**Hand-over after the visit: basketball passing machine**

The customer runs training halls and outdoor courts, and lends machines to players who practise alone. It repairs them in its own workshop. It wants a cordless machine that finds the player, turns toward them and passes the ball. We expect 2,000 a year. This is a mid-priced product: cost matters, but so does a machine that stays on court.

- **Ball:** size 7, up to 245 mm across, 0.62 kg. One at a time is put in by hand, with a pass every 3 s.
- **Pass:** reaches a player 15 m away with little spin. Angles from level to a 50° lob.
- **Following:** a player running across at 5 m/s, 4 m away, over at least 150°.
- **Carrying and storing:** 5 kg ready to play. No more than 800 mm long, 420 wide and 560 high in use.
- **Standing:** free on the court, without fixings or marks. It should shift less than 50 mm per pass.
- **Energy:** four hours on a charge. The energy pack is changed without tools and recharges from a USB-C supply within two and a half hours.
- **Weather and knocks:** IP54. A ball falling from the hoop, 3.05 m up, must not break it.
- **Stop:** within reach from both sides. Whatever throws the ball comes to rest within 2 s, and must also slow down if the control software has failed.
- **Repair:** surfaces worn by the ball are replaced with hand tools.

The choice of processes and suppliers is open.

---

## What a 15 m pass costs

Without air, 15 m at 45° needs √(9.81 × 15) = 12.1 m/s. Drag and a catch at chest height ask for more, so I design for 14.5 m/s. The ball then carries ½ × 0.62 × 14.5² = 65 J and 0.62 × 14.5 = 9 N·s. In a 5 kg machine that recoil shapes everything: the drives, the feet and the frame.

The player crosses at 5 / 4 = 1.25 rad/s, or 72°/s.

## How to throw, aim and keep watching

| Question | Choice | Alternative, and why it loses |
|---|---|---|
| Throwing | two counter-rotating wheels | One wheel against a fixed guide: the ball rolls at half the tread speed and leaves with 14.5 / 0.12 = 120 rad/s of spin. A spring: 65 J over 0.2 m means 325 N on average, and it stays cocked when the power fails. |
| Wheel drive | a motor in each hub | One motor with belts: needs a reversing stage across a tilting frame. |
| Elevation | tilting ring, head on a near-parallelogram | Head fixed to the ring: the cameras would swing 35° between passes of 25° and 60°. On the links they swing about 4°. |
| Panning | everything electric on the turntable | Electronics in the base: power and signals would have to cross a turning joint. |

## Wheels that are also flywheels

The axles stand 304 mm apart and the treads are 100 mm across. The gap is 204 mm, so a 245 mm ball is squeezed by 41 mm. Reamed seats in the wheel arms fix the lower axle, and there is no slot in which it could walk.

Both rotors together act as about 0.47 kg at the tread. Against a 0.62 kg ball, and with a machine that gives way, I estimate that the ball gets 0.36 of the tread speed. At 7,600 rpm the tread runs at 796 rad/s × 0.05 m = 39.8 m/s, and 0.36 of that comes close to the 14.5 m/s.

A pass takes at most ½ × 0.47 × (39.8² − 14.5²) = 323 J from the wheels. Each rotor has 0.235 × 0.05² = 0.00059 kg·m². At the rated 0.2 N·m it recovers in 0.00059 × 506 / 0.2 = 1.5 s, inside the 3 s cycle.

## A ring that closes round the ball

The ring leaves 268 mm between its liners. Each side is a die-cast channel, closed by a 0.61 mm plate that is screwed and bonded to its lips. An open channel would twist under the axles' loads. Wider lips along the lower slant give the bond area where the twist is greatest.

## Waiting ball, gate and floor

The ball goes in from the side at a pass angle of 30° and waits in a dish clear of both treads. Hands come near the running wheels here, and an arm fits wherever the ball does: a guard must close off both treads and open only as the gate moves. Its shape has to be worked out. A servo arm rolls it over the nose. The ball's full weight on the 118 mm arm is 0.62 × 9.81 × 0.118 = 0.72 N·m, and the servo is rated at 1 N·m.

Two PTFE glides under the scoop's keel, 212 mm ahead of the turning axis, keep the machine from tipping forward and take the downward recoil. Two pads sit 2 mm off the floor under the battery tail.

## Two aiming drives with opposite tempers

**Pan.** A self-locking worm gearmotor drives 20 teeth round 120. It gives 90 / 6 = 15 rpm, or 90°/s, and 0.35 × 6 = 2.1 N·m. About 5.4 kg at an estimated 0.24 m is 0.31 kg·m², so full speed comes in 0.31 × 1.57 / 2.1 = 0.23 s, before the glides' drag. A four-point bearing of 80 × 100 × 10 mm carries the deck.

**Elevation.** A worm here would take the recoil on its teeth. I use a planetary actuator that can be driven back, rated 10 N·m and 24 peak. Ring, wheels, cradle and head weigh about 3.1 kg and rise no faster than the links' ends, whose lever at 60° is 0.19 m: at most 3.1 × 9.81 × 0.19 = 5.8 N·m. The links have 11° of free travel beyond the steepest pass, then rubber buffers. If the output screws slip, three dowels take 24 / (3 × 0.0125) = 640 N each.

## Pieces, materials and processes

At 2,000 a year a mould pays for sculpted shells. Flat pieces stay laser-cut, without tools of their own.

| Pieces | Material | Process, and what it asks |
|---|---|---|
| Scoop frames, cradle, drive bracket, stays, ears | PA6-GF30 | moulded; draft, ribs, reamed seats |
| Head shells, dock, base, covers | ASA | moulded; walls of about 1.2 mm |
| Battery case and lid | PC-ABS V0 | moulded |
| Ring members | aluminium A380 | die-cast; cored end, drilled afterwards |
| Links, wheel arms, ring back plates | aluminium 6061-T6 | laser-cut; fits reamed in links and arms |
| Deck plate, tail beams | aluminium 5052-H32 | laser-cut and bent |
| Axles, pins, drive hub | aluminium 7075-T6 | turned |
| Rims, motor caps | aluminium 6061-T6 | turned |
| Magnet sleeves | mild steel S235 | turned; carries the magnets' flux |
| Ring gear; bushes | acetal | hobbed; turned |
| Treads | NBR rubber | cured onto the rims |

Bought: stators and magnets, gearmotor, actuator, servo, bearings, cells, charger, relay, computer, cameras and lidar.

## Power, cables and the stop

Eight LiFePO4 cells give 25.6 V × 3.8 Ah = 97 Wh. The trunk runs from the deck along the left link and the cradle into the head, with slack at each hinge. The lower motor's lead runs inside the left ring member.

Two stop buttons share one hardwired loop. When it opens, the relay drops and resistors brake the wheels without software, to 1,000 rpm in an estimated 3 s. In normal order the inverters brake at 0.35 N·m: 0.00059 × 838 / 0.35 = 1.4 s from 8,000 rpm.

## Building and opening it

Motors, ring halves, head, scoop and dock are built separately. The deck takes dock, drives and scoop, then bearing and base from below. The left link, cradle and ring follow, then the head's upper half, battery, latch and door. To change a tread, the workshop opens the ring (for the upper wheel also the head, to free its ears), takes out six cap screws, draws off the loose cap and slides the rim off its sleeve.

## Verdict on the brief

| Target | Verdict |
|---|---|
| Ball; pass every 3 s | ball met: 245 mm passes the ring's 268 mm; **loading by hand missed** until a guard keeps hands off the running treads; cycle to be tested: the wheels recover in 1.5 s, but loading by hand isn't timed |
| 15 m, little spin | to be tested; 14.5 m/s is calculated |
| Level to 50° | upper end met, 60°. **Level missed on a flat floor:** the lower wheel is 18 mm up at 25°, where the controller stops. Flatter passes need a platform edge: from 25° to level the lower axle, 128 mm from the ring's hinge, sinks by 128 × (sin 14° + sin 11°) = 55 mm. The hinge must rise by as much, and scoop and links with it; whether the remaining 560 − 500 − 55 = 5 mm are enough is to be checked. |
| Following | met by calculation: 90°/s over 180°; the glides' drag is to be tested |
| 5 kg | **missed:** estimated 5.7 kg, before the guard and the higher hinge. A lighter machine shifts further: may it weigh more than 5 kg? |
| Size | to be checked: about 702 × 366 × 500 mm at 25° now, but 500 + 55 = 555 mm high with the higher hinge, and still without the guard |
| Shift under 50 mm | **not shown:** the speed limits below hold only if the rubber feet carry the machine's weight and take the downward recoil. I estimate their friction at 0.4, and that recoil then adds to the grip. A full pass at 50° leaves 9 × (cos 50° − 0.4 × sin 50°) = 3.0 N·s, which push 5.7 kg off at 0.53 m/s and 0.53² / (2 × 0.4 × 9.81) = 0.036 m far. By the same sum the machine would shift 57 mm at 45°, and about 170 mm at 25°. So the controller holds the ball to 7 m/s from 25° up to 50°, at most 170 × (7 / 14.5)² = 40 mm. Below 25° it holds it to 5 m/s: 3.1 N·s push 5.7 kg off at 0.54 m/s, and friction stops them in 0.54² / (2 × 0.4 × 9.81) = 0.037 m. The price is reach: at 25° a pass carries 7² × sin 50° / 9.81 = 3.8 m, so distant players get lobs of 50° or more: will that do for the customer? But the PTFE glides take much of the downward recoil and hardly grip. Without its help a full pass at 50° shifts the machine (9 × cos 50° / 5.7)² / (2 × 0.4 × 9.81) = 0.13 m. The glides' share must be worked out, and the glides or the speed limits changed to suit |
| No fixings or marks | free-standing on rubber feet and PTFE; marking to be tested |
| Four hours | **missed in steady play:** four hours allow an average of 97 / 4 = 24 W. Long passes every 3 s take up to 323 / 3 = 108 W for the wheels alone, so the pack lasts less than an hour. Four hours of these take 4 × 108 = 432 Wh, or 432 / 97 = 4.5 packs, before the electronics: may packs be swapped instead, at least five? The spare ones then need a charger of their own, as the machine's sits on its deck. |
| Tool-free pack change | met: latch and slide |
| USB-C recharge | 3.8 Ah / 2.2 A = 1.7 h plus the final taper; to be tested |
| IP54; falling ball | to be tested; seven ribs back the lid |
| Stop | **safe reach from both sides missed:** a hard slap can tip the machine until a knob sits on each side of the battery dock; rest within 2 s met by calculation, 1.4 s; slowing without software to be tested |
| Hand-tool repair | met for the treads, with the ring opened, and for the upper one the head too; the liners are bonded and change with their ring members; the scoop's dish, nose block and gate roller are held by screws, and their change is still to be tested |
| Cost | not costed |

Some weak spots stay open. At 60° a waiting ball clears the treads by only about 4 mm, so the machine waits at 45° or less. A pass at 60° still takes the ball there: whether overshoot and play leave it clear must be worked out, or the steepest pass lowered toward the 50° asked for. A hard slap on a stop knob can tip it at low angles. That I don't accept: both knobs must move from the head to the battery dock, where the tail's pads take the push. The dock must grow for their switches, as the motion board fills its left tower; the knobs' reach is then to be tested. The ring's bond needs an endurance test.

The model that follows has no loading guard yet, its stop knobs still sit on the head, and the ring's hinge is still the low one. These three, the glides' grip, the clearance at 60° and the customer's answers on weight, packs and reach hold up its release.

design.py (build123d, millimetres) builds the pieces and their assembly, and ends with product, the parts list, where each made piece names the folder of its shop programs. Its other words: bodies: what moves as one, the first standing still; joins: how the copies of a body hold; joints: a tree, each at 0 in the pose drawn; stops: copies that meet at the end of a range; loops: pins that close a linkage; couples: gears, screws, belts and cables; springs: their two ends; cables: drawn only; order: each copy with the way it comes from, and how far; show: about six seconds of the product at work; along: threaded on before the wire is fixed; yearly: how many are made in a year; spec: the ratings, loads, sizes and flows of such a product; drives: what moves each axis; tools: tool points with their payload; tolerances: datums, sizes and fits that matter, by piece. Part 1 of 5:

FILE: design.py
"""Basketball passing machine: a turntable, a tilting ring with two hub motors, and a sensor head that a parallelogram keeps level."""

import math
from functools import cache

from build123d import *


X, Y, Z = Vector(1, 0, 0), Vector(0, 1, 0), Vector(0, 0, 1)
SIDES = (1, -1)
ADD, CUT = Mode.ADD, Mode.SUBTRACT


def polar(r, angle):
    return r * math.cos(math.radians(angle)), r * math.sin(math.radians(angle))


def circle_of(r, count, start=0):
    return [polar(r, start + 360 * k / count) for k in range(count)]


def both(points):
    """The points on the right side, then their twins on the left."""
    return [(s * p[0], *p[1:]) for s in SIDES for p in points]


def sided(points, s):
    return [(s * p[0], *p[1:]) for p in points]


def whole(half):
    """A symmetric outline from its right half."""
    return [*half, *((-p[0], *p[1:]) for p in reversed(half))]


def upright(y, z, angle=0, x=0):
    """A side-view plane: its first axis points rearward, raised by angle, and its normal is +x."""
    return Plane((x, y, z), x_dir=(0, *polar(1, angle)), z_dir=X)


def yz(plane, point):
    return tuple(plane.from_local_coords(point[:2]))[1:]


# ---- Stock and standard sizes
SHEET, BEAM_T, DECK_T, PLATE, THICK, BILLET = 1.21, 1.52, 1.9, 3.04, 4.76, 15.88
CLEAR = {2.5: 2.9, 3: 3.4, 4: 4.5, 5: 5.5, 6: 6.6}
INSERT_L = {3: 4, 4: 6, 5: 7}
PILOT = 2.3  # for 2.9 thread-forming screws
PCB_T, PCB_HOLE, CLINCH_D = 1.6, 3.2, 4.2
WALL, SKIN, SEAM_DEPTH = 1.2, 1, 0.4  # moulded shells, small unloaded ones, and the lines on them
DRAFT, RIB_DRAFT, SHUT_OFF, RIB_T, EASE = 1, 0.6, 4, 0.9, 0.5  # degrees on mouldings, and where steel shuts on steel; a rib's tip; inside corners' radius, in walls
DOWEL_GRIP, DOWEL_PLAY, PEG_D, PEG_PLAY, LEAD_IN = 0.02, 0.1, 4, 0.2, 0.4

# ---- The linkage, in side view
RING_CENTRE, RING_LEAN = (-262, 200), 27
RING = Plane((0, *RING_CENTRE), x_dir=X, z_dir=(0, *polar(1, 180 - RING_LEAN)))  # across, up the ring, forward
RING_SIDE = upright(*RING_CENTRE, -RING_LEAN)  # rearward, up the ring
LOW_AXLE, TOP_AXLE, RING_HINGE = (-62, -134), (31, 155), (65, -149)
LOW, TOP, NOSE = (yz(RING_SIDE, p) for p in (LOW_AXLE, TOP_AXLE, RING_HINGE))
HEAD_PITCH, HEAD_HINGE = 8, (276, 24)
HEAD = Plane((0, *TOP), x_dir=X, z_dir=(0, *polar(1, 90 - HEAD_PITCH)))  # across, rearward, up
HEAD_SIDE = upright(*TOP, -HEAD_PITCH)
NECK = yz(HEAD_SIDE, HEAD_HINGE)
HUB, LINK_ANGLE = (-6, 70), 48
LINK = upright(*HUB, LINK_ANGLE)
PASS_ANGLE, PASS_RANGE, LOAD_ANGLE = 45, (-15, 60), 30  # at the last, a ball passes between ring and cradle into the scoop
PAN_RANGE, GATE_SWING, VOLTS, BALL_R = 90, 80, 25.6, 122.5  # the largest size 7 ball


def swung(point, pivot, angle):
    dy, dz = point[0] - pivot[0], point[1] - pivot[1]
    step = polar(math.hypot(dy, dz), math.degrees(math.atan2(dz, dy)) + angle)
    return pivot[0] + step[0], pivot[1] + step[1]


def link_turn(pass_angle):
    top = swung(TOP, NOSE, PASS_ANGLE - pass_angle)
    reach, link, head = math.dist(top, HUB), math.dist(NECK, HUB), math.dist(NECK, TOP)
    angle = math.atan2(top[1] - HUB[1], top[0] - HUB[0]) - math.acos((reach**2 + link**2 - head**2) / (2 * reach * link))
    return math.degrees(math.atan2(NECK[1] - HUB[1], NECK[0] - HUB[0]) - angle)


LINK_RANGE = [round(link_turn(a), 1) for a in PASS_RANGE]
OVERRUN, BUFFER_TRAVEL = 11, 3  # degrees that the links can give way beyond the steepest pass: freely, then into the buffers

# ---- Pivots
PIN_D, PIN_PLAY, BUSH_D, BUSH_L, BUSH_FLANGE = 8, 0.05, 12, 8, (16, 1.5)
BUSH_GRIP, BUSH_PLAY, END_PLAY = 0.1, 0.15, 0.2  # a bush's bore closes by half its grip when it is pressed in
CLIP_GROOVE, CLIP_T, CLIP_D = (6, 0.75), 0.7, 12  # DIN 6799 size 6
PIN_HEAD, PIN_TAIL = (12, 2.5), 3
STAY_SCREW, ROLLER_SCREW, HUB_SCREW = (6, 20, 5, 9.5, 10, 4.5), (6, 25, 5, 9.5, 10, 4.5), (8, 12, 6, 11, 13, 5.5)  # ISO 7379: shoulder, thread and head, each across and long

# ---- Base and turntable
BASE_R, BASE_FLAT, BASE_Z, BASE_CHAMFER = 128, 114, (1.5, 16), 7
FOOT_D, FOOT_H, FOOT_TUBE, FEET = 20, 3, 19, both([(100, 48), (100, -48), (44, 105), (44, -105)])
ANCHORS, ANCHOR_SEAT, DRAINS = [(0, 114), (0, -114)], (11, 4), circle_of(72, 6, 15) + circle_of(24, 3, 15)  # two M6 bolts can hold it on a platform
WELL_R, PIT_R, PILOT_R, SEAT_Z, POST_D, POST_Z, MAGNET = 84, 47, 58, 10, 9, (7, 27), (6, 3)
SLEW_BORE, SLEW_D, SLEW_W = 80, 100, 10  # bearing 6816
SLEW_PILOT, SLEW_GRIP, SLEW_PINCH = 1.5, 0.1, 0.3  # the screws pinch each of its rings by more than its width can be short
MODULE, GEAR_TEETH, PINION_TEETH, BACKLASH, GEAR_W = 1, 120, 20, 0.12, 10.2
GEAR_Z = SEAT_Z + SLEW_PILOT + SLEW_PINCH
SPIGOT_BORE, SPIGOT_D, SPIGOT_PITCH_R = 67, 85, 36.5
GEAR_SCREWS, SPIGOT_SCREWS, SPIGOT_DOWELS = circle_of(54.5, 6), circle_of(SPIGOT_PITCH_R, 6, 30), circle_of(SPIGOT_PITCH_R, 2)
DECK_R, DECK_Z = 87, 28
DECK_TOP = DECK_Z + DECK_T
SKIRT_R, SKIRT_Z, SKIRT_SCREWS = 101, (17.5, 23), [polar(80, a) for a in (30, 150, 205, 270, 335)]
PINION_ANGLE = 84
PINION_AT = polar(MODULE * (GEAR_TEETH + PINION_TEETH) / 2, PINION_ANGLE)
PINION_Z, PINION_W, PINION_HUB, PAN_SHAFT = 12, 9.5, (14, 5.5), (6, 2.5, 18)  # shaft: diameter, flat, length
PAN_HOLES, PAN_PILOT, PAN_CAN = [(x, y) for x in (9, -24) for y in (-9, 9)], 10, (24.4, 12.5)  # 370 worm gearbox, 18 x 33; its motor's diameter and height
SENSOR_HOLES, SENSOR_WINDOW = [(-9, -9), (9, 9)], 14
STRAP_W, STRAP_Y, TAIL_Z, BEND_R = 80, 131, 4, 3
TAIL_HALF, TAIL_Y = 128, (137, 256)
TAIL_TOP = TAIL_Z + DECK_T
TAIL_WINDOWS = [(-114, -10, 148, 208), (10, 114, 148, 208), (-105, -7, 216, 250), (7, 105, 216, 250)]
DECK_WINDOWS = [(-40, 40, -72, -46), (59, 79, -24, 26), (-79, -59, -24, 26), (-13, 13, -31, -14.5), (-15, 15, 14.5, 31)]
SKID, SKIDS = (12, 2), both([(114, 244)])  # just off the floor: they catch the tail in the recoil
BEAM_HALF, BEAM_TAB_X, BEAM_END = 25, 14, 142  # two lattice beams carry the tail from the bearing
BEAM_TABS = [(-27, -15.5), (42, 52), (87, 97), (124, BEAM_END)]
BEAM_SCREWS, LUG_SCREWS = both([(18.5, y) for y in (-21, 47, 92)]), both([(18.5, 137.5)])
BEAM_SIDE = [(-27, 36, 2), (-15, 41.5, 10), (16, 41.5, 20), (40, 49, 20), (128, 46, 4), (BEAM_END, 38, 2)]
BEAM_ARCH = [(36, 44), (56, 62, 8), (84, 62, 8), (98, 44)]  # over the pan motor
BEAM_CROSSES, BEAM_CROSS = [(69.5, 40), (110.5, 38.8)], (15, 4.4, 1.3)  # centres; half length and height, and half a strut's width
RELAY_BOX, RELAY_SCREW = (-2, 21, 99, 121, 15.5), (-7.5, 110)
# The charger loses 5 W: its aluminium sole is screwed to a shelf of the deck plate, over heat-sink paste, and its socket looks out through the hood
CHARGER_BOX, CHARGER_SOLE, CHARGER_SCREWS, USB_AT = (-66.7, -29, 84, 111, 11), 2, [(-62.5, 107), (-33, 88)], (94, DECK_TOP + 5.5)
SHELF = [(-68, 50), (0, 50), (0, 113), (-68, 113, 3)]
HOOD_PLAN = [(24.5, 51), (24.5, 122), (14, 147), (-23, 147), (-23, 184.8), (-54, 184.8), (-54, 139), (-68, 112), (-68, 51)]
HOOD_SIDE, HOOD_EAVES, HOOD_SCREWS = [(40, 63.5), (100, 63.5), (147, 53), (190, 53)], [(-68, 57.2), (-46, 63.5)], [(-56, 46.5), (-17.5, 160)]

# ---- Scoop: the ball waits here, clear of both wheels at every pass angle, and the gate rolls it over the nose into them
SEAT, TROUGH_SLOPE, TROUGH_R, TROUGH_OFFSET = (-180, 135.7), 8, BALL_R + 3.5, 1.5  # the dish's centre lies beyond the middle, which gives each half its draft
SCOOP_WALL, SCOOP_RIM, WING_T, WING_HALF, WING_BEVEL = 2.4, 1.9, 8, 126, 2  # the rims' width at the wings' tips; the wings' depth over them
CHEEK_X, KNUCKLE_X, KNUCKLE_R, NOSE_PLAY = (44.5, 58), 25, 10, 0.45
SCOOP_SIDE = [(NOSE[0] - KNUCKLE_R, NOSE[1] - 7, 9), (NOSE[0] - KNUCKLE_R, NOSE[1] + KNUCKLE_R, 9), (-254, NOSE[1] + KNUCKLE_R, 10), (-228, 32, 30), (-204, 28, 14), (-191, 46, 30),
              (-179, 76, 24), (-144, 96, 60), (-108, 107, 30), (-69, 106, 12), (-53, 95, 10), (-32, 103, 14), (4, 90, 16), (31, 48, 10), (31, 29.3, 1), (-77, 29.3, 6), (-92, 24.5, 20),
              (-112, 20.5, 40), (-196, 16, 60), (-250, 19.5, 30)]
WING_WINDOW = [(-171, 37, 5), (-119, 40, 60), (-74, 48, 6), (-65, 59, 6), (-86, 76, 16), (-111, 85, 16), (-162, 65, 10), (-171, 54, 8)]
WING_BACK, RAMP = [(118, -72, 0), (118, -72, 1), (50, -40, 0)], [(CHEEK_X[0], -108, 26), (CHEEK_X[0], -40, 60), (WING_HALF, -40, 67)]  # the dish ends at these faces
SCOOP_PLAN = [(0, -290), (CHEEK_X[0], -290), (CHEEK_X[0], -240), (72, -206), (WING_HALF, -200), (WING_HALF, 60), (0, 60)]  # the ring's ends pass beside the nose
NOSE_NOTCH, DRIVE_NOTCH = [(-9, -330), (KNUCKLE_X, -330), (KNUCKLE_X, -248.3), (-9, -246.3)], [(-9, -135.5), (12, -134), (CHEEK_X[0], -104), (CHEEK_X[0], 90), (-9, 90)]
# The lower rim ends in a blunt lip, where it would run out to a feather edge
LIP_PLAN = [(CHEEK_X[0], -238), (CHEEK_X[0], -227), (59, -199), (62, -168), (55, -124), (55, -112), (CHEEK_X[1], -100), (CHEEK_X[1], -70), (80, -70), (80, -238)]
LIP_SIDE = [(-240, 10), (-68, 10), (-68, 36), (-88, 32), (-112, 27), (-135, 24), (-166, 21.4), (-196, 20.6), (-240, 23.8)]
CHEEK_RIBS = [((-108, 22), (-113, 41)), (HUB, (-18, 31)), (HUB, (-40, 98)), ((-244, 21), (-254, 46))]
GLIDE, GLIDE_AT = (12, 2), (7.5, -212)  # under the keel they carry the nose at flat passes, and the recoil
KEEL_SIDE, SPINE_BOLTS, SPINE_BOSS = [(-250, 21), (-224.5, GLIDE[1], 8), (-147, GLIDE[1], 4), (-138, 16)], [(-222.5, 9.6), (-150, 7)], (7, 3, 8)  # a fin joins the halves; across, right and left length
# A sole along the keel's edge props the knuckles on the glides; a web stands ahead of its bend, and a rib over the glides
SOLE_PLAN, SOLE_WEB, SOLE_RIB = [(0, -250), (32, -250), (17, -221, 40), (12, -162, 3), (0, -162)], -230, [(0, 3), (19, 3.3), (40, 18.5), (0, 18.5)]
SCOOP_BOLTS, SCOOP_PEGS, NOSE_SCREW = both([(51, -18), (51, 24)]), both([(51, -58), (51, 3)]), (-256, 30.5)
BUMPER_HALF, BUMPER_CHEEK, BUMPER_SIDE, BUMPER_HOLE = 24.9, 4.3, [(-21, -12.5), (23, -12.5), (22.8, -5), (5, 9.3), (-17, 10, 5)], (-13, -6)
GATE, GATE_L, GATE_REST, ROLLER_D = (-70, 44), 118, 61, 14
GATE_SIDE = [(-10, -10, 9), (70, -12, 60), (124, -6, 5), (124, 6, 5), (92, -1, 40), (44, 0, 40), (6, 10, 8), (-10, 10, 9)]  # bowed round the ball
SERVO_X, SERVO_TAB_X, HORN_X = (-28.5, 9), (-1.5, 1), 15.5  # standard servo
SERVO_HOLES, HORN_HOLES = [(y, z) for y in (-14, 34) for z in (-5, 5)], circle_of(7, 4)
BALL_SENSOR_AT, BALL_SENSOR_D = (-21, 64), 8
ACTUATOR_D, ACTUATOR_X, OUTPUT_X, WEB_T = 55, (-29, 33), 35, 4
ACTUATOR_HOLES, OUTPUT_HOLES, DRIVE_HUB_D, HUB_PILOT = circle_of(23, 4, 45), circle_of(10, 6), 33, (12, 2)
OUTPUT_PINS, HUB_DOWEL = circle_of(12.5, 3, 90), (3, 14)  # six screws clamp link and hub to the output; if they slip, three dowels take the recoil's 24 N m, 640 N each
ACTUATOR_PINS, PIN_BOSS_X = [polar(23, a) for a in (180, 270)], -39  # two dowels of 5 take its torque
WEB_SIDE = [(-89, 34.5, 3), (9, 34.5), (9, 46), (16, 52, 4), (16, 92, 6), (-27, 92, 10), (-57, 72, 4), (-57, 54, 2), (-89, 54, 3)]
WEB_WINDOWS = [(-77, -59, 38.5, 50, 3), (-52, -42, 40, 62, 3)]
BRACKET_POSTS, BRACKET_POST_D, CROSS_WALL_Y = [(-31, 37.5), (5, 37.5), (-31, 58)], 9.4, (-56, -53)

# ---- Lattice links, stays and cradle
LINK_X = 40.5
LINK_OUT = LINK_X + PLATE
HUB_SEAT = LINK_OUT + HUB_SCREW[1] - 2 * END_PLAY - BUSH_FLANGE[1]
LINK_SIDE = [(-16, -15, 14), (34, -19, 40), (132, -14, 14), (167, 5, 8), (156, 26, 8), (112, 18, 30), (24, 25, 24), (-16, 14, 14)]
LINK_WINDOWS = [[(22, -8, 3), (52, -7, 3), (36, 17, 3)], [(56, 13, 2), (72, -4, 2), (82, 10, 2)], [(82, -6, 2), (112, -4, 2), (98, 9, 2)]]
LINK_BOLT, LINK_PINS, STAY_PIN = (141.5, 2.5), [(126, -5), (156, 9)], (62, -8)
BUFFER, BUFFER_X, BUFFER_BLOCK = (10, 3), 43, [(-19, 0, 2), (11, 0, 1.5), (-7, -16, 4), (-19, -16, 2)]
BUFFER_SEAT = upright(*yz(upright(*HUB, LINK_ANGLE - LINK_RANGE[1] - OVERRUN), (40, LINK_SIDE[1][1] + 0.6 - BUFFER[1])), LINK_ANGLE - LINK_RANGE[1] - OVERRUN + 4)
STAY_FOOT, STAY_X, STAY_BEVEL, STAY_WALL, STAY_HUB = (18, 44), (62.5, 70.5), 4, 1.6, 17.4
STAY_SIDE = [(-11, -10, 8), (102, -9, 30), (120, -5, 2), (120, 5, 2), (46, 20, 12), (-11, 11, 8)]
STAY_AT = yz(LINK, STAY_PIN)
STAY_ANGLE = math.degrees(math.atan2(STAY_AT[1] - STAY_FOOT[1], STAY_AT[0] - STAY_FOOT[0]))
STAY_SLOT = [math.dist(swung(STAY_AT, HUB, -a), STAY_FOOT) for a in (LINK_RANGE[1] + OVERRUN + BUFFER_TRAVEL, LINK_RANGE[0] - OVERRUN)]  # its ends never stop the links
SLIDE_WASHER, WAVE_T, WAVE_GAP = (6.4, 12, 1.6), 0.5, 0.7  # the fitted heights of the wave springs in the motors and on the stays
STAY_SEAT = LINK_OUT + STAY_SCREW[1] - WAVE_GAP - SLIDE_WASHER[2]
BACK_FOOT, BACK_LEAN, BACK_R, BACK_WALL, BACK_T = (72, 150), 17, 225, 1.7, 7  # its wall, and its depth over the rims
BACK = Plane((0, *BACK_FOOT), x_dir=X, z_dir=(0, *polar(1, 180 - BACK_LEAN)))  # across, up, forward
FORK_X, FORK_TOP, NECK_HALF, TOP_BAR = (38.2, 44.4), 55.5, 68, (139, 14, 48.7)  # the slots that the links run into; the bar's foot, how far it stands forward, and half its length
BACK_PLAN = [(FORK_X[0], 6, 1), (FORK_X[0], FORK_TOP, 1), (FORK_X[1], FORK_TOP, 1), (FORK_X[1], 6, 1), (58, 6, 14), (85, 44, 60), (94, 84, 120), (100, 127, 16), (NECK_HALF, 157.5, 4), (NECK_HALF, 174, 4),
             (48.9, 174, 3), (48.9, 151, 1), (37.2, 151, 1), (37.2, 171, 3)]
BACK_WING_WINDOW = [(57.5, 26, 3), (78, 68, 60), (88, 110, 14), (68, 133, 6), (57, 78, 80)]
BACK_LOW_WINDOW, BACK_TOP_WINDOW = [(12, 15, 6), (19, 39, 9)], [(28, 116, 8), (37, 142, 3)]
SPAR, SPAR_FLANKS = [(0, 33, 50, 24), (56, 33, 50, 27), (115, 38, 48, 23), (148, 46, 61, 21), (168, 48, 66, 18), (176, 48, 66, 11)], (14, 20)  # up, the crest's x from and to, forward; inner and outer lean
LINK_SEAT, TRUNK_TIE = (4.4, -1, 13), (-25, 51.5, 11.5)  # thick, from and to; across, up and behind

# ---- Ring
END_X = 50
RING_INSIDE = [(62, 130), (135, 60), (135, -57), (73, -120)]
RING_OUTSIDE = [(78, -151), (160, -76), (160, 77), (71, 166)]
RING_TOP, RING_CORNER, RING_THROAT, RING_CHAMFER, RING_FLOOR, DIE_DRAFT = 180, 6, 20, 1.5, 2, (1.2, 2.5)  # outside and inside
RING_OPENING = [(*p, r) for p, r in zip(RING_INSIDE, (RING_CORNER, RING_THROAT, RING_THROAT, RING_CORNER))]
# Both axles twist each member, the lower one most, so the channel's walls are widest along the lower slant, for the bond to the back plate
RING_CHANNEL = [(52, 131.5, 2), (62.6, 131.5, 7), (137.5, 59.7, 8), (137.5, -61, 8), (74.5, -125, 8), (64.5, -125, 2), (64.5, -148.6, 2), (73.5, -148.6, 4), (158.5, -70.9, 5), (158.5, 76.4, 5),
                (69.5, 165.4, 7), (69.5, 178.5, 4.5), (52, 178.5, 2)]
FLANGE_T, OUTER_FLANGE = 1.5, (-62, 72, 4)  # flanges widen the lips, one flush behind the liner and one under the cover: thickness; from, to and run-out
RING_BOSSES, RING_BOSS_D = [(104, 124), (153.5, 40), (153.5, -40)], 6
ROOT = Plane((71, -140, 0), x_dir=(*polar(1, 44), 0), z_dir=Z)  # along the lower slant, across it
ROOT_SCREWS = [(16.5, -9), (16.5, 9)]
LEAD_ENTRY, LEAD_EXIT = (13.5, 9.5), (75.5, 132.5)  # the lower motor's plug enters the channel by a slot at the root, and its lead leaves through a grommet
LOW_BOLTS, LOW_DOWELS, TOP_BOLTS = [(10.5, -131), (5.5, -140)], [(5.5, -124.5), (10.5, -146.5)], [(8, 141), (8, 169)]  # rearward, up
END_CORES = [(-124, -12), (-132.5, -4), (-139, -12), (-147, -4)]  # up, forward: they keep the lower end from freezing porous
ARM_DOWEL, END_HOLE = (4, 12), 12.5  # two dowels place each wheel arm and take its moment; the depth of the holes in a member's ends
BACK_PLATE_SHORT, BACK_PLATE_T, LINER_T = 1, 0.61, 1  # the plate ends this far short of a member's end faces
ARM_SIDE = [(-81, -119, 16), (-58, -107, 16), (-14, -112, 30), (36, -129, 40), (78, -139, 10), (76, -162, 10), (0, -157, 80), (-48, -149, 30), (-79, -154, 16)]
ARM_WINDOW = [(19, -131, 3), (53, -141, 3), (52, -153.5, 3), (19, -151, 3)]
TORQUE_PITCH, TORQUE_NUT, TORQUE_SLOT = 36, (17, 8), (2.4, 2)
BRACKET_SIDE = [(-31, -25, 1), (-10, -25, 8), (14, -10, 10), (14, 10, 10), (-10, 25, 8), (-31, 25, 1)]
COVER_X, COVER_SEAM, COVER_TAB = (152, 183), 172, 3
COVER_FRONT_VIEW = [((152, 76), (COVER_SEAM, 93)), ((COVER_SEAM, 93), (183, 76)), ((152, -60), (COVER_SEAM, -81)), ((183, -54), (COVER_SEAM, -81))]
COVER_SIDE_VIEW = [(-82, 5), (94, 5), (72, -58), (56, -68), (-38, -68), (-62, -54), (-82, -2)]
COVER_TOP_VIEW = [((176, 5), (183, -3)), ((183, -48), (177, -68))]
COVER_PANEL, PANEL_BEVEL = [(-46, -8), (72, -8), (56, -43), (-34, -43)], (3, 1)
GRIP_AT, GRIP_L, GRIP_RIBS = 8, 88, (-15, 15)
GRIP_SECTION = [(155.5, -54), (182.7, -54), (178.2, -72), (173, -81), (162, -81), (156, -74)]

# ---- Hub motors
WHEEL_R, WHEEL_HALF, RIM_R, LIP, WEB_HALF = 50, 27, 46.5, (2.2, 1.2), 1.5
RIM_WALL, RIM_BEVEL = 3.9, 3  # the rim is the flywheel; it is balanced by drilling into both bevels
SLEEVE_D, SLEEVE_BORE, SLEEVE_HALF, MAGNET_BORE = 55, 50.6, 8, 47.8
STATOR_D, STATOR_HALF, STATOR_BORE = 47, 7, 15
CAP_R, CAP_WALL, CAP_FACE, CAP_FLANGE, CAP_BOSS = 27.6, 1.2, 24, (36, 1.5), (16, 31.7)
CAP_SCREWS, CAP_DIMPLES, DIMPLE = circle_of(32.5, 6), circle_of(23, 6, 30), (3, 0.3)
WHEEL_BEARING, BEARING_Z, INNER_RING_D = (12, 21, 5), 25.5, 14.9  # 6801
AXLE_SHOULDER, AXLE_HALF, AXLE_END_D, AXLE_FLATS, AXLE_THREAD = END_X - THICK, 57, 10, 8, 48
AXLE_PLAY, SHOULDER_EDGE, AXLE_HOLLOW = 0.06, 0.2, 11
AXLE_COLLAR, LEAD_D, LEAD_BORE, LEAD_SLOT = (18, 11), 5.5, 6, (-23, -9)  # the leads are drawn into the axles by their bare ends
SPACER_D = 30
EAR_X, EAR_T, EAR_BUSH_D, EAR_SCREWS = 35.5, 8, 16, (-22, 22)
EAR_SIDE, EAR_WINDOW = whole([(9, -13, 11), (30, 36, 8), (30, 42)]), whole([(7, 13, 3), (17, 38, 3)])
EAR_RIM, EAR_POCKET = 1.8, 2.8

# ---- Head
HEAD_FLOOR, HEAD_SPLIT, HEAD_RIM, HEAD_TOP, HEAD_HALF, HEAD_END = 42, 76, 131, 151, 117, 300
FACE_LEAN = 5
FACE = Plane(Vector(0, -73.5, HEAD_SPLIT) + (0, *polar(28, 90 - FACE_LEAN)), x_dir=X, z_dir=(0, *polar(1, 180 - FACE_LEAN)))  # the nose: across, up, forward
SEAM = [(0, -73.5, HEAD_SPLIT), (35.5, -73.5, HEAD_SPLIT), (82, -14, HEAD_SPLIT), (HEAD_HALF, 135, HEAD_SPLIT), (105, HEAD_END, 95), (0, HEAD_END, 95)]  # where tub and waist meet
SEAM_SLOPE = (SEAM[4][2] - HEAD_SPLIT) / (HEAD_END - SEAM[3][1])
WAIST_PLAN, WAIST_LEANS, CREASE_Z, CREASE_LEAN = [*SEAM[:2], (99, 7.75, HEAD_SPLIT), *SEAM[3:]], (FACE_LEAN, FACE_LEAN, DRAFT, DRAFT, DRAFT), 122, 4
BRIM = [(83.8, -3.7, HEAD_RIM), (115.5, 135, HEAD_RIM)]  # the waist's top edge over a recess
CHIN_Z, CHIN_SIDE = 35, [(19, 0, 35), (19, 10, 35), (36, 0, 44)]
TUB_FACETS = [[(0, -73.5, 66), (10, -73.5, 66), (0, -54, CHIN_Z)], [(24, -73.5, 66), (42, -65, 70), (17, -54, CHIN_Z)], [(35.5, -73.5, 74), (82, -14, 73), (29, -52, 42)], [(117, 0, 72), (117, 100, 72), (84, 0, 42)],
              [(117, 135, 68), (105, 300, 91), (68, 282, 54)], [(0, 300, 91), (10, 300, 91), (0, 288, 54)], [(0, 160, 42), (10, 160, 42), (0, 288, 54)]]
FLOOR_SLOPE = 12 / 128
LEDGE_TOP, LEDGE_PLAN = 78, [(0, -14), (120, -14), (134, -4), (134, 38), SEAM[3][:2], (0, SEAM[3][1])]
LEDGE_FACETS = [[(134, 0, 55), (134, 30, 55), (84, 0, 43)], [(134, 38, 55), (117, 135, 68), (84, 135, 44)], [(120, -14, 54), (96, -14, 54), (84, -6, 42)]]
BELLY_FLOOR, BELLY_FACETS = 34, [[(78, 0, 42), (78, 10, 42), (66, 0, 34)], [(0, 41, 42), (10, 41, 42), (0, 50, 34)], [(0, 158, 42), (10, 158, 42), (0, 139, 34)]]
RECESS_FACETS = [[(100, 8, 82), (116, 135, 85), (73, 100, 95)], [(73, 0, 100), (73, 50, 100), (71, 0, 120)],  # floor and back
                 [(100, 9, 100), (73, 16, 100), (100, 7.5, 120)], [(116, 133, 100), (73, 112, 100), (116, 134.5, 120)]]  # front and rear
RECESS_ROOF, RECESS_R, RECESS_INSIDE = [*((x, y, z - 1.4) for x, y, z in BRIM), (73, 112, 115)], 6, (95, 60, 105)
BARREL_AT, BARREL_Y, BARREL_D, BARREL_L, BARREL_NECK = (72, 59), -3, 26, 14, (19, 6)
SCALLOP = Plane((0, BARREL_Y, BARREL_AT[1]), x_dir=X, z_dir=(0, *polar(1, 180 + DRAFT)))  # behind the barrels: across, up, forward
SCALLOP_SIDE = [(-26, -17), (-22, 3), (-10, 13.6), (10, 13.6), (22, 3), (26, -17)]
BROW, BROW_R, BROW_DEPTH, BROW_WALL = (0, -22), 32, 7, 1.8  # an arched visor over each barrel; its centre is along and up from the seam's corner
EYE, EYE_BLOCK, EYE_HOLES, EYE_SEAL = (14, 16), (26, 20, 6), (-10, 10), (3, 0.8)  # lens tube; mount; foam ring and its squeeze
CAMERA_BAR_Y = BARREL_Y + BARREL_NECK[1] + EYE_SEAL[0] - EYE_SEAL[1] + EYE_BLOCK[2]
CAMERA_BAR, CAMERA_BAR_Z, CAMERA_BAR_LIP, CAMERA_BAR_SCREWS = [(50, 62, 6), (59, 53, 3), (86, 53, 3)], 70.5, 10.5, both([(12, 5)])  # web, and the flange's height and width
ARCH_R, ARCH_HALF, EAR_PAD = 53, 30, 45
NECK_EAR_X, NECK_SCREWS, NECK_PAD = (38, 47), (256, 276), 56
# A rib on each side of a head ear's pads takes the recoil, and rises to just under camera bar and tray. x, and y and top along it
EAR_RIB_TOP = 61.5
EAR_RIBS = [(44.8, [(-45, 50), (0, EAR_RIB_TOP), (52, EAR_RIB_TOP), (124, 38)]), (34.2, [(-28, 46), (12, EAR_RIB_TOP), (52, EAR_RIB_TOP), (124, 36)])]
# Ribs tie the neck ears' pads to the tub's end wall, and rise behind the tray. x, y from and to, top
TUB_RIBS = [(37.2, 217.5, 296, 58.5), (47.8, 217.5, 296, 61), (37.2, 264, 296, 69), (47.8, 264, 296, 69)]
CROSS_RIBS = [(42, 54), (217.5, 58)]  # y, top
TONGUE, GASKET, GASKET_GAP = (1.6, 2.8, 2), (0.15, 1.2), 0.8  # inset from and to, and height; inset and size
LID_SCREWS, LID_BOSS, LID_SEAM = both([(105, -5), (108, 100), (92, 286)]), (7.4, 7), 138  # screws from below
HATCH = [(28, -62.5, 3), (81, -4, 6), (113.4, 138, 3), (108, 150, 6), (97.5, 273, 4), (78, 292, 4)]  # in the waist's roof, under the lid
LID_PLAN, LID_BAND, LID_CHAMFER = [(0, -68), (32.8, -68), (85, -2.6), (116.8, 135), (105, 300.6), (0, 300.6)], 8, 11
BEZEL_PLAN, BEZEL_T, BEZEL_CHAMFER = [(25, -37, 6), (32, -22, 20), (30, 42, 6)], 8, 2.5
WINDOWS, WINDOW, WINDOW_CHAMFER, GLASS, LIDAR_MASK = (17, -16), (32, 21, 3), 4, (37, 26, 1.1), (28, 14)
GLASS_SEAT = (GLASS[0] + 0.4, GLASS[1] + 0.4)
BEZEL_SCREWS, CARRIER_GAP, CARRIER = both([(23, 0.5), (23, -20)]), 24.5, (56, 60)
OPTIC_HOLES = (-11, 11)
KNOB_AT, KNOB_Z, KNOB_PLAN, KNOB_H = (118.5, 18), 93, [(7, -26), (14, -17), (14, 17), (7, 26)], 19
BUTTON_D, BUTTON_COLLAR, BUTTON_SEAT, PLUNGER_D, BUTTON_STROKE = 16, (22, 4), LEDGE_TOP - HEAD_SPLIT, 12, 3
SEAL_T, SEAL_SQUEEZE = 1, 0.2  # under each stop button
BUTTON_Z = LEDGE_TOP + SEAL_T - SEAL_SQUEEZE
TRAY_Z, TRAY_HALF, TRAY_Y, TRAY_SCREWS = 62, 65, (45, 259), both([(60, 124), (60, 216)])
STANDOFF_L, INVERTER, INVERTERS = 8, (62, 70), both([(33, 81)])
INVERTER_HOLES = both([(27, 31), (27, -31)])
INVERTER_SOCKETS = {"rail in": (-16.5, 30.5), "rail on": (-4.5, 30.5), "brake": (14, 29.2), "phases": (-12.5, -28.5), "halls": (6, -30.8), "stop": (17.5, -30.8),
                    "computer": (27, 16), "link in": (27, 2.5), "link on": (27, -12)}
COMPUTER, COMPUTER_AT, COMPUTER_HOLES, HEAT_SINK = (100, 79), (0, 170), both([(43, 29), (43, -29)]), (32, -22, 24, 26)
FAN_AT, FAN, FAN_HOLES = (0, 236), (40, 10), [(-16, -16), (16, 16)]
RESISTORS, RESISTOR_HOLES = both([(48, 240)]), [(-10, -9), (10, 9)]
SPEAKER_AT, SPEAKER, MICS, MIC = (0, 121), (28, 6), both([(30, 84)]), (6, 3)
TRUNK_HOLE, TRUNK_GROMMET = (-22, 274), (8.6, 13, 16)  # bore, hole, flange
MOTOR_SOCKETS, SOCKET_D, MOTOR_PLUG = [(-59, 33), (-76, 33)], 12, (8.6, 20)
AIR_IN, FILTER, AIR_SLOTS = (0, 73.5), (40.6, 40.6, 3), (6, 4, 6)  # slots: count, width, pitch
LID_WALL, LID_LAND = 1.25, 2.4  # the lid's wall, and its rim's width
# Ribs across the lid, one behind the seam, bear a ball that falls from the hoop and are deepest in the middle. y, lowest edge
LID_RIBS = [(6, 125), (46, 123), (92, 122), (LID_SEAM + 0.5, 121), (180, 122), (220, 122), (260, 127)]
LID_RIB_BELLY, LID_RIB_END = (30, 80), 140  # half the level length and the radius at its ends; the edge's height at the sides

# ---- Battery dock
DOCK_HALF, DOCK_Y, STEP_Z, BRIDGE_Z, TOWER_X = 126, (139, 215), 37.5, 53, 54
TOWER_SIDE = [(185, STEP_Z), (215, STEP_Z), (215, 97.5), (200, 102), (187, 102), (185, 100)]
TOWER_Y, TOWER_SEAM, TOWER_RIDGE, LINTEL_Z = TOWER_SIDE[0][0], 195, (60, 123, 192, 200, 105), 89.6
STEP_LINE, STEP_STUDS, STEP_VENTS = 155, both([(83, 157)]), both([(104, 24)])
DOCK_SCREWS, DOOR_SCREWS = both([(122, 146), (122, 198)]), both([(122, 31), (90, 94.3), (50, 56.5)])
DOOR_SEAL, DOOR_DEPTH = (3, 2, 0.6), 5  # foam: width, thickness, squeeze; the room behind the towers
LOOM_SLOT, LOOM_GROMMET = (-51, -26, 39, 50.5), 3
LOOM = {"feed minus": (-47, 42.6, 3.6), "feed plus": (-47, 47.2, 3.6), "coil": (-42.5, 41.3, 2.2), "ball": (-42.5, 44.8, 2.2), "angle": (-42.5, 48.3, 2.2), "CAN": (-39, 47.2, 2.2),
        "servo": (-39, 42.3, 2.5), "pan": (-34.6, 47.2, 3.5), "trunk": (-34.6, 42.3, 4), "tilt minus": (-30, 41.2, 2.3), "charger": (-29.5, 44.75, 2.6), "tilt plus": (-30, 48.3, 2.3)}  # x, z, diameter
LATCH_Y, LATCH_FRONT, LATCH_DEPTH, LATCH_LIFT = 195, [(43, 0), (24, 32)], 20, 4
STEM, STEM_PLAY, GUIDE_Z, BOLT_DEPTH, OVERTRAVEL = (14, 9), 0.25, 80, 3.2, 0.6
YOKE_T, SPRING_X, SPRING = 2.5, 16, (7, 0.5, 6, 16)  # outside, wire, coils, free length
YOKE_Z = STEP_Z + 0.5
SPRING_L = BRIDGE_Z - WALL - YOKE_Z - YOKE_T
CELL_BLOCK, SPINE_HALF = (106, 66.6, 26.6), 9.3  # four 26650 cells with strips and sleeve, on each side of the spine
CASE_HALF, CASE_Y, CASE_H, GUARD_BOARD = 117.3, (144, 214.4), WALL + CELL_BLOCK[2] + 0.4, (60, 7, 22)
PULL, RAIL, RAIL_END, RAIL_PEGS = (22, 18), (3, 3.5), 254, [(0, 160), (0, 240)]  # half width, clear; half width, high
PLUG, PLUG_Z, PLUG_FLOAT, BLADE = (14, 8), 20, 0.4, (10.6, 4.6, 8)
MOTION_BOARD, MOTION_AT, MOTION_HOLES = (66, 51), (-90, 63.7), [(-29, 21.5), (29, 21.5), (29, -21.5), (-29, -8)]
MOTION_SOCKETS = {"pan": (-16, 21), "tilt": (-2, 19.5), "CAN": (7.5, 21.2), "servo": (18, 21), "angle": (19.5, 14), "trunk": (29, 9.8), "ball": (29, -2.5), "coil": (29, -11),
                  "switch": (-28.8, 0.5), "charger": (-28.3, 9.5), "supply": (-15, -18)}
PILLAR, BOARD_BOSS, MOTION_Y = (8.4, 4), 6.4, 192.3  # the two pillars that carry it, at their root; their bosses, and where these end
ROCKER_AT = (106, 76)


# ---- Features


def winding(points):
    return 1 if sum(a[0] * b[1] - b[0] * a[1] for a, b in zip(points, [*points[1:], points[0]])) > 0 else -1


def inset(points, by):
    """An outline with every side moved in; rounded corners keep their centres as long as they can."""
    moved, by = [], by * winding(points)
    for a, p, b in zip([points[-1], *points], points, [*points[1:], points[0]]):
        u, v = (Vector(end[0] - start[0], end[1] - start[1]).normalized() for start, end in ((a, p), (p, b)))
        at = Vector(p[:2]) + Z.cross(u + v) * (by / (1 + u.dot(v)))
        moved.append((at.X, at.Y, *(max(r - by * math.copysign(1, u.cross(v).Z), LEAD_IN) for r in p[2:])))
    return moved


def outline(points, plane=Plane.XY):
    """A polygon; a third number rounds that corner."""
    with BuildSketch(plane) as sketch:
        Polygon(*[p[:2] for p in points[::winding(points)]], align=None)
        for p in points:
            if len(p) > 2:
                fillet(sketch.vertices().sort_by_distance((p[0], p[1], 0))[0], p[2])
    return sketch.sketch


def prism(points, plane, start, end, mode=ADD):
    return extrude(outline(points, plane.offset(start)), amount=end - start, dir=plane.z_dir, mode=mode)


def rounded(x0, x1, y0, y1, *r):
    return [(x0, y0, *r), (x1, y0, *r), (x1, y1, *r), (x0, y1, *r)]


def block(x0, x1, y0, y1, z0, z1, mode=ADD):
    with Locations(((x0 + x1) / 2, (y0 + y1) / 2, (z0 + z1) / 2)):
        Box(abs(x1 - x0), abs(y1 - y0), abs(z1 - z0), mode=mode)


def rods(points, d, start, end, plane=Plane.XY, mode=ADD):
    """Cylinders square to the plane, from one height over it to another."""
    with Locations(*[plane.location * Pos(p[0], p[1], (start + end) / 2) for p in points]):
        Cylinder(d / 2, abs(end - start), mode=mode)


def holes(points, d, start, end, plane=Plane.XY):
    rods(points, d, start, end, plane, CUT)


def drilled(points, d, start, end, plane=Plane.XY):
    """Blind holes that end in a drill's point."""
    holes(points, d, start, end, plane)
    sink(points, d, end, math.copysign(0.3 * d, end - start), plane)


def sink(points, d, face, depth, plane=Plane.XY):
    with Locations(*[plane.location * Pos(p[0], p[1], face) * Rot(0 if depth > 0 else 180, 0, 0) for p in points]):
        Cone(d / 2, 0, abs(depth), align=(Align.CENTER, Align.CENTER, Align.MIN), mode=CUT)


def insert_holes(points, d, face, way, plane=Plane.XY, deep=3):
    holes(points, d + 1, face, face + way * (INSERT_L[d] + deep), plane)


def insert_cores(points, d, face, way, plane=Plane.XY):
    """The same with draft from the insert's size at the mouth, for small mouldings that would hang on straight pins."""
    deep = INSERT_L[d] + 1.5
    posts(points, d + 1 - 2 * lean(deep, DRAFT), face, face + way * deep, CUT, plane, DRAFT)


def turned(profile, mode=ADD):
    """A body of revolution about z from (radius, z) corners."""
    revolve(outline(profile, Plane.XZ), Axis.Z, mode=mode)


def faceted(box, facets, inside, wall=0, twin=True, radius=0):
    """A block trimmed by plane facets (three points each, on both sides if twin), all moved in by wall."""
    with BuildPart() as solid:
        block(*(v + wall * (-1) ** k for k, v in enumerate(box)))
        for corners in facets:
            for s in SIDES if twin else (1,):
                face = facet(sided(corners, s), inside)
                if s > 0 or abs(face.z_dir.X) > 1e-6:
                    split(bisect_by=face.offset(-wall), keep=Keep.BOTTOM)
        if radius:
            fillet(solid.edges(), radius)
    return solid.part


def turn_at(edge, solid):
    """The angle between the flat faces that meet at an edge."""
    a, b = (face.normal_at() for face in solid.faces() if edge in face.edges())
    return a.get_angle(b)


def facet(corners, inside):
    """The plane through three points, facing away from a fourth."""
    a, b, c = map(Vector, corners)
    out = (b - a).cross(c - a).normalized()
    return Plane(a, z_dir=out * math.copysign(1, out.dot(a - Vector(inside))))


def lean(height, angle=RIB_DRAFT):
    """How far a drafted wall moves in over this height."""
    return abs(height) * math.tan(math.radians(angle))


def walls(plan, angles, way):
    """Facets that rise (way 1) or fall (way -1) from the sides of a half plan, each leaning in by its angle."""
    facets = []
    for a, b, angle in zip(plan, plan[1:], angles):
        inward = Vector(a[1] - b[1], b[0] - a[0]).normalized()
        facets.append([a, b, tuple(Vector(a) + Z * way + inward * lean(1, angle))])
    return facets


def drafted(points, plane, root, tip, mode=ADD, angle=RIB_DRAFT, edge=0):
    """A moulded prism or core: this outline at the root, leaning in toward the tip, whose edges may be rounded."""
    with BuildPart() as solid:
        loft([outline(points, plane.offset(root)), outline(inset(points, lean(tip - root, angle)), plane.offset(tip))], ruled=True)
        if edge:
            fillet(solid.faces().sort_by(Axis(plane.origin, plane.z_dir * (tip - root)))[-1].edges(), edge)
    add(solid.part, mode=mode)


def tapered(points, plane, level, root, tip, mode=ADD, angle=RIB_DRAFT):
    """The same, with this outline at a level on the way."""
    drafted(inset(points, -lean(level - root, angle)), plane, root, tip, mode, angle)


def bevelled(points, plane, root, tip, bevel, mode=ADD):
    """A moulded prism or core with a bevel round its tip."""
    shoulder, slope = tip - math.copysign(bevel, tip - root), lean(tip - root)
    loft([outline(inset(points, by), plane.offset(level)) for by, level in ((0, root), (slope, shoulder), (slope + bevel, tip))], ruled=True, mode=mode)


def posts(points, d, root, tip, mode=ADD, plane=Plane.XY, angle=RIB_DRAFT):
    """Moulded bosses or cores: d across at the tip, with draft toward the root."""
    with Locations(*[plane.location * Pos(p[0], p[1], root) * Rot(0 if tip > root else 180, 0, 0) for p in points]):
        Cone(d / 2 + lean(tip - root, angle), d / 2, abs(tip - root), align=(Align.CENTER, Align.CENTER, Align.MIN), mode=mode)


def blade(at, size, root, tip, mode=ADD):
    """A moulded rib or a square core: this size at the tip, with draft toward the root."""
    drafted(inset(shifted(rounded(-size[0] / 2, size[0] / 2, -size[1] / 2, size[1] / 2), at), -lean(tip - root)), Plane.XY, root, tip, mode)


def rib(a, b, root, tip, plane=Plane.XY, thick=RIB_T, mode=ADD):
    """A moulded rib from one point to another: this thick at the tip."""
    across = (Vector(b) - Vector(a)).normalized().cross(Z) * (thick / 2 + lean(tip - root))
    drafted([tuple(Vector(p) + across * s)[:2] for p, s in ((a, 1), (b, 1), (b, -1), (a, -1))], plane, root, tip, mode)


def ease_roof(room, floor, radius):
    """Rounds all of a room's edges but those of its floor."""
    fillet([edge for edge in room.edges() if edge.center().Z > floor + 1], radius)


def dowel_holes(points, d, start, end, plane=Plane.XY):
    holes(points, d - DOWEL_GRIP, start, end, plane)


def pegs(points, root, tip, plane=Plane.XY):
    """Locating pegs with a lead-in."""
    with BuildPart() as made:
        rods(points, PEG_D, root, tip, plane)
        chamfer([e for e in made.edges().filter_by(GeomType.CIRCLE) if abs(plane.to_local_coords(e.arc_center).Z - tip) < 0.01], LEAD_IN)
    return made.part


def gear_outline(teeth):
    """Involute teeth of 20 degrees, the first on +x."""
    pitch = MODULE * teeth / 2
    base, tip, root = pitch * math.cos(math.radians(20)), pitch + MODULE, pitch - 1.25 * MODULE
    involute = lambda r: math.tan(a := math.acos(min(base / r, 1))) - a
    half = lambda r: math.degrees((math.pi * MODULE / 2 - BACKLASH) / (2 * pitch) + involute(pitch) - involute(r))
    foot, step = max(base, root), 360 / teeth
    with BuildLine() as tooth:
        for s in SIDES:
            ThreePointArc(*[polar(r, s * half(r)) for r in (foot, pitch, tip)])
            if foot > root:
                Line(*[polar(r, s * half(foot)) for r in (root, foot)])
        Line(*[polar(tip, s * half(tip)) for s in SIDES])
        Line(polar(root, half(foot)), polar(root, step - half(foot)))
    return Face(Wire([edge.rotate(Axis.Z, k * step) for k in range(teeth) for edge in tooth.edges()]))


def hexagon(across_flats):
    return circle_of(across_flats / math.sqrt(3), 6)


def shifted(points, by):
    return [(p[0] + by[0], p[1] + by[1], *p[2:]) for p in points]


def grown(points, by, plane=Plane.XY):
    with BuildSketch(plane) as sketch:
        add(outline(points))
        offset(amount=by, kind=Kind.INTERSECTION)
    return sketch.sketch


SIDE = Plane.YZ  # y, z; heights are x
REAR = Plane((0, 0, 0), x_dir=X, z_dir=-Y)  # x, z; heights are -y
CENTRE = [(0, 0)]


# ---- Base and turntable


def base_body(wall):
    low, high = BASE_Z
    with BuildPart() as solid:
        posts(CENTRE, 2 * (BASE_R - wall - lean(high - low)), low, high - wall)
        drafted(rounded(wall - BASE_FLAT, BASE_FLAT - wall, -2 * BASE_R, 2 * BASE_R), Plane.XY, low, high, Mode.INTERSECT)
        chamfer(solid.edges().group_by(Axis.Z)[-1], BASE_CHAMFER - wall / 2)
        if wall:
            ease_roof(solid, low, EASE * wall)
    return solid.part


def well_profile(wall):
    """The hollow in the base's top, for ring gear and spigot; with a wall, its underside."""
    (low, high), ease, slope = BASE_Z, EASE * WALL, lean(SEAT_Z)
    steps = [(PIT_R - slope, low + WALL - wall), (PIT_R, SEAT_Z - wall), (WELL_R - slope, SEAT_Z - wall), (WELL_R, high - wall)]
    corners = [(r + wall, z, *([ease] if k % 2 == bool(wall) else [])) for k, (r, z) in enumerate(steps)]
    return [(0, steps[0][1]), *corners, *([(WELL_R + 2 * wall, high - wall), (WELL_R + 2 * wall, high), (0, high)] if wall else [(0, high)])]

def make_base():
    low, high = BASE_Z
    with BuildPart() as part:
        add(base_body(0))
        turned(well_profile(0), CUT)
        with BuildPart():  # places the bearing
            rods(CENTRE, 2 * PILOT_R, SEAT_Z, SEAT_Z + SLEW_PILOT)
            holes(CENTRE, SLEW_D + PEG_PLAY, SEAT_Z, SEAT_Z + SLEW_PILOT)
        with BuildPart(mode=CUT):  # the underside, with a rib through each foot
            add(base_body(WALL))
            turned(well_profile(WALL), CUT)
            with BuildPart(mode=CUT):
                posts(FEET, FOOT_TUBE, high, FOOT_H)
                posts(FEET, FOOT_TUBE - 2 * WALL, low, high, CUT)
                for at in [*FEET, *ANCHORS, *both([(BASE_FLAT, 0)])]:
                    rib(*(tuple(Vector(at).normalized() * r)[:2] for r in (PIT_R, BASE_R)), high, low)
                posts(ANCHORS, ANCHOR_SEAT[0] + 2 * WALL, high, low)
                posts(GEAR_SCREWS, 9, SEAT_Z, low)
                for at in GEAR_SCREWS:
                    rib(*(tuple(Vector(at).normalized() * r)[:2] for r in (PIT_R, WELL_R + WALL)), SEAT_Z, low)
        holes(FEET, FOOT_D + 0.6, low, FOOT_H)
        holes(ANCHORS, CLEAR[6], low, high)
        posts(ANCHORS, ANCHOR_SEAT[0], high, ANCHOR_SEAT[1], CUT)
        holes(DRAINS, 4, low, SEAT_Z)
        posts(CENTRE, POST_D + 3, low + WALL, POST_Z[0] + 2.5)
        holes(CENTRE, POST_D + 0.2, POST_Z[0], POST_Z[0] + 2.5)
        holes(CENTRE, CLEAR[3], low, POST_Z[0])
        posts(CENTRE, 6.5, low, POST_Z[0] - 2.5, CUT)
        holes(GEAR_SCREWS, CLEAR[3], low, GEAR_Z)
        posts(GEAR_SCREWS, 6.5, low, SEAT_Z - 4, CUT)
    return part.part


POST_L, POST_THREAD = POST_Z[1] - POST_Z[0], 11


def make_magnet_post():
    with BuildPart() as part:
        rods(CENTRE, POST_D, 0, POST_L)
        drilled(CENTRE, 3, 0, POST_THREAD)
        holes(CENTRE, MAGNET[0] + 0.1, POST_L - MAGNET[1], POST_L)
    return part.part


GEAR_SEAT = ((SLEW_D - SLEW_GRIP) / 2, SEAT_Z + SLEW_W - GEAR_Z)
RING_GEAR_BORE = [(GEAR_SEAT[0] + 0.5, 0), (GEAR_SEAT[0], 0.5), GEAR_SEAT, (SLEW_D / 2 - 2.5, GEAR_SEAT[1]), (SLEW_D / 2 - 2.5, GEAR_W)]


def make_ring_gear():
    with BuildPart() as part:
        extrude(gear_outline(GEAR_TEETH), amount=GEAR_W, dir=Z)
        turned([(0, 0), *RING_GEAR_BORE, (0, GEAR_W)], CUT)
        holes(GEAR_SCREWS, 3, 0, GEAR_W)
    return part.part


def make_pinion():
    with BuildPart() as part:
        extrude(gear_outline(PINION_TEETH), amount=PINION_W, dir=Z)
        rods(CENTRE, PINION_HUB[0], PINION_W, PINION_W + PINION_HUB[1])
        holes(CENTRE, PAN_SHAFT[0], 0, PINION_W + PINION_HUB[1])
        holes([(0, PINION_W + PINION_HUB[1] / 2)], 3, 0, PINION_HUB[0], SIDE)
    return part.part


SPIGOT_H, SPIGOT_STEP = DECK_Z - SEAT_Z - SLEW_PINCH, SLEW_W - SLEW_PINCH
SPIGOT_HOLLOWS, HOLLOW_D = [p for k, p in enumerate(circle_of(SPIGOT_PITCH_R, 36)) if k % 6 != 3 and k % 18], 4.5
SPIGOT_OUTSIDE = [(SLEW_BORE / 2 - 0.5, 0), (SLEW_BORE / 2, 0.5), (SLEW_BORE / 2, SPIGOT_STEP), (SPIGOT_D / 2, SPIGOT_STEP), (SPIGOT_D / 2, SPIGOT_STEP + 2),
                  (SLEW_BORE / 2, SPIGOT_STEP + 2), (SLEW_BORE / 2, SPIGOT_H)]


def make_spigot():
    with BuildPart() as part:
        turned([(SPIGOT_BORE / 2, 0), *SPIGOT_OUTSIDE, (SPIGOT_BORE / 2, SPIGOT_H)])
        holes(SPIGOT_SCREWS, CLEAR[3], 0, SPIGOT_H)
        holes(SPIGOT_HOLLOWS, HOLLOW_D, 0, SPIGOT_H)
        dowel_holes(SPIGOT_DOWELS, 3, 0, SPIGOT_H)
    return part.part


def make_clamp_ring():
    with BuildPart() as part:
        rods(CENTRE, SPIGOT_D, 0, DECK_T)
        holes(CENTRE, SPIGOT_BORE - 2, 0, DECK_T)
        holes(SPIGOT_SCREWS, CLEAR[3], 0, DECK_T)
    return part.part


SKIRT_FLOOR, SKIRT_BORE = SKIRT_Z[1] - WALL, DECK_R - WALL - 2 * lean(DECK_Z - SKIRT_Z[0])


def make_deck_skirt():
    (low, step), slope, ease = SKIRT_Z, lean(DECK_Z - SKIRT_Z[0]), EASE * WALL
    with BuildPart() as part:
        turned([(SKIRT_BORE, SKIRT_FLOOR), (SKIRT_BORE + slope, DECK_Z), (DECK_R - slope, DECK_Z), (DECK_R, step, ease), (SKIRT_R - 2, step), (SKIRT_R - slope, step - 2), (SKIRT_R, low),
                (SKIRT_R - WALL, low), (SKIRT_R - WALL - slope, step - 2.5, ease), (SKIRT_R - 2.6, SKIRT_FLOOR, ease)])
        posts(SKIRT_SCREWS, 6.4, SKIRT_FLOOR, DECK_Z)
        for at in SKIRT_SCREWS:
            rib(at, tuple(Vector(at).normalized() * (DECK_R - WALL / 2))[:2], SKIRT_FLOOR, DECK_Z, thick=2 * WALL)
        holes(SKIRT_SCREWS, PILOT, low, DECK_Z)
    return part.part


PAN_SCREWS, DECK_NUTS = shifted(PAN_HOLES, PINION_AT), [*SENSOR_HOLES, *BEAM_SCREWS, RELAY_SCREW, HOOD_SCREWS[0], *CHARGER_SCREWS]
STRAP_ROOT = math.sqrt(DECK_R**2 - (STRAP_W / 2) ** 2)


def deck_sketch(rear):
    """The round deck and its strap as far as y = rear. The gearbox's pilot and the spigot's dowels set the gears' centres."""
    with BuildSketch() as sketch:
        Circle(DECK_R)
        with Locations((0, rear / 2)):
            Rectangle(STRAP_W, rear)
        add(outline(SHELF))
        fillet([v for v in sketch.vertices() if abs(v.Y - STRAP_ROOT) < 0.1], 12)
        fillet(sketch.vertices().sort_by_distance((-STRAP_W / 2, SHELF[-1][1], 0))[0], 6)
        for window in DECK_WINDOWS:
            add(outline(rounded(*window, 8)), mode=CUT)
        for points, d in ((CENTRE, SENSOR_WINDOW), ([PINION_AT], PAN_PILOT), (SPIGOT_DOWELS, 3), (SCOOP_BOLTS, CLEAR[5]), (SCOOP_PEGS, PEG_D + PEG_PLAY),
                          (PAN_SCREWS + SKIRT_SCREWS, CLEAR[3]), (SPIGOT_SCREWS + DECK_NUTS, CLINCH_D)):
            with Locations(*points):
                Circle(d / 2, mode=CUT)
    return sketch.sketch


def tail_sketch():
    with BuildSketch() as sketch:
        add(outline(rounded(-TAIL_HALF, TAIL_HALF, *TAIL_Y, 3)))
        for window in TAIL_WINDOWS:
            add(outline(rounded(*window, 8)), mode=CUT)
        for points, d in ((DOCK_SCREWS, CLEAR[3]), (RAIL_PEGS, PEG_D + PEG_PLAY)):
            with Locations(*points):
                Circle(d / 2, mode=CUT)
    return sketch.sketch


def make_deck_plate():
    front, back, outer = STRAP_Y - BEND_R - 1, STRAP_Y + DECK_T, BEND_R + DECK_T
    with BuildPart() as part:
        extrude(deck_sketch(front).moved(Pos(0, 0, DECK_Z)), amount=DECK_T)
        extrude(tail_sketch().moved(Pos(0, 0, TAIL_Z)), amount=DECK_T)
        prism([(front, DECK_Z), (STRAP_Y, DECK_Z, BEND_R), (STRAP_Y, TAIL_Z, outer), (TAIL_Y[0], TAIL_Z), (TAIL_Y[0], TAIL_TOP),
               (back, TAIL_TOP, BEND_R), (back, DECK_TOP, outer), (front, DECK_TOP)], SIDE, -STRAP_W / 2, STRAP_W / 2)
    return part.part


BEAM_FLAT, BEAM_FOOT = BEAM_HALF - BEAM_T, DECK_TOP + 2 * BEAM_T  # where a bend begins and ends


def beam_tab_sketch(s):
    with BuildSketch() as sketch:
        for y0, y1 in BEAM_TABS:
            add(outline(sided([(BEAM_TAB_X, y0, 2), (BEAM_FLAT, y0), (BEAM_FLAT, y1), (BEAM_TAB_X, y1, 2)], s)))
        with Locations(*BEAM_SCREWS, *LUG_SCREWS):
            Circle(CLEAR[3] / 2, mode=CUT)
    return sketch.sketch


def beam_wall_sketch(s):
    """A lattice wall in side view; the left one arches over the pan motor."""
    long, high, strut = BEAM_CROSS
    with BuildSketch() as sketch:
        add(outline([(BEAM_SIDE[0][0], BEAM_FOOT), *BEAM_SIDE, (BEAM_END, BEAM_FOOT)]))
        if s < 0:
            add(outline(BEAM_ARCH))
            with Locations((PINION_AT[1], DECK_TOP)):
                SlotCenterToCenter(2 * PAN_CAN[1], PAN_CAN[0] + 1.6, rotation=90, mode=CUT)
        for at in BEAM_CROSSES[s < 0:]:
            for way in SIDES:
                add(outline(shifted([(way * 3 * strut, 0, 0.4), (way * long, -high + strut, 0.6), (way * long, high - strut, 0.6)], at)), mode=CUT)
                add(outline(shifted([(0, way * strut, 0.4), (3 * strut - long, way * high, 0.3), (long - 3 * strut, way * high, 0.3)], at)), mode=CUT)
    return sketch.sketch


def tail_beam(s):
    with BuildPart() as part:
        extrude(beam_tab_sketch(s).moved(Pos(0, 0, DECK_TOP)), amount=BEAM_T, dir=Z)
        extrude(SIDE.offset(s * BEAM_HALF) * beam_wall_sketch(s), amount=BEAM_T, dir=X * s)
        for y0, y1 in BEAM_TABS:
            with BuildPart():
                rods([(s * BEAM_FLAT, BEAM_FOOT)], 4 * BEAM_T, -y0, -y1, REAR)
                holes([(s * BEAM_FLAT, BEAM_FOOT)], 2 * BEAM_T, -y0, -y1, REAR)
                block(s * BEAM_FLAT, s * STRAP_W, y0, y1, DECK_TOP, BEAM_FOOT, Mode.INTERSECT)
    return part.part


def make_right_tail_beam():
    with BuildPart() as part:
        add(tail_beam(1))
    return part.part


def make_left_tail_beam():
    with BuildPart() as part:
        add(tail_beam(-1))
    return part.part


HOOD_FEET, HOOD_LEFT = (DECK_TOP, STEP_Z + 6), HOOD_PLAN[-1][0]
USB_WAY = rounded(-6.5, 6.5, -3.5, 3.5, 3)  # passes a USB-C plug's overmould
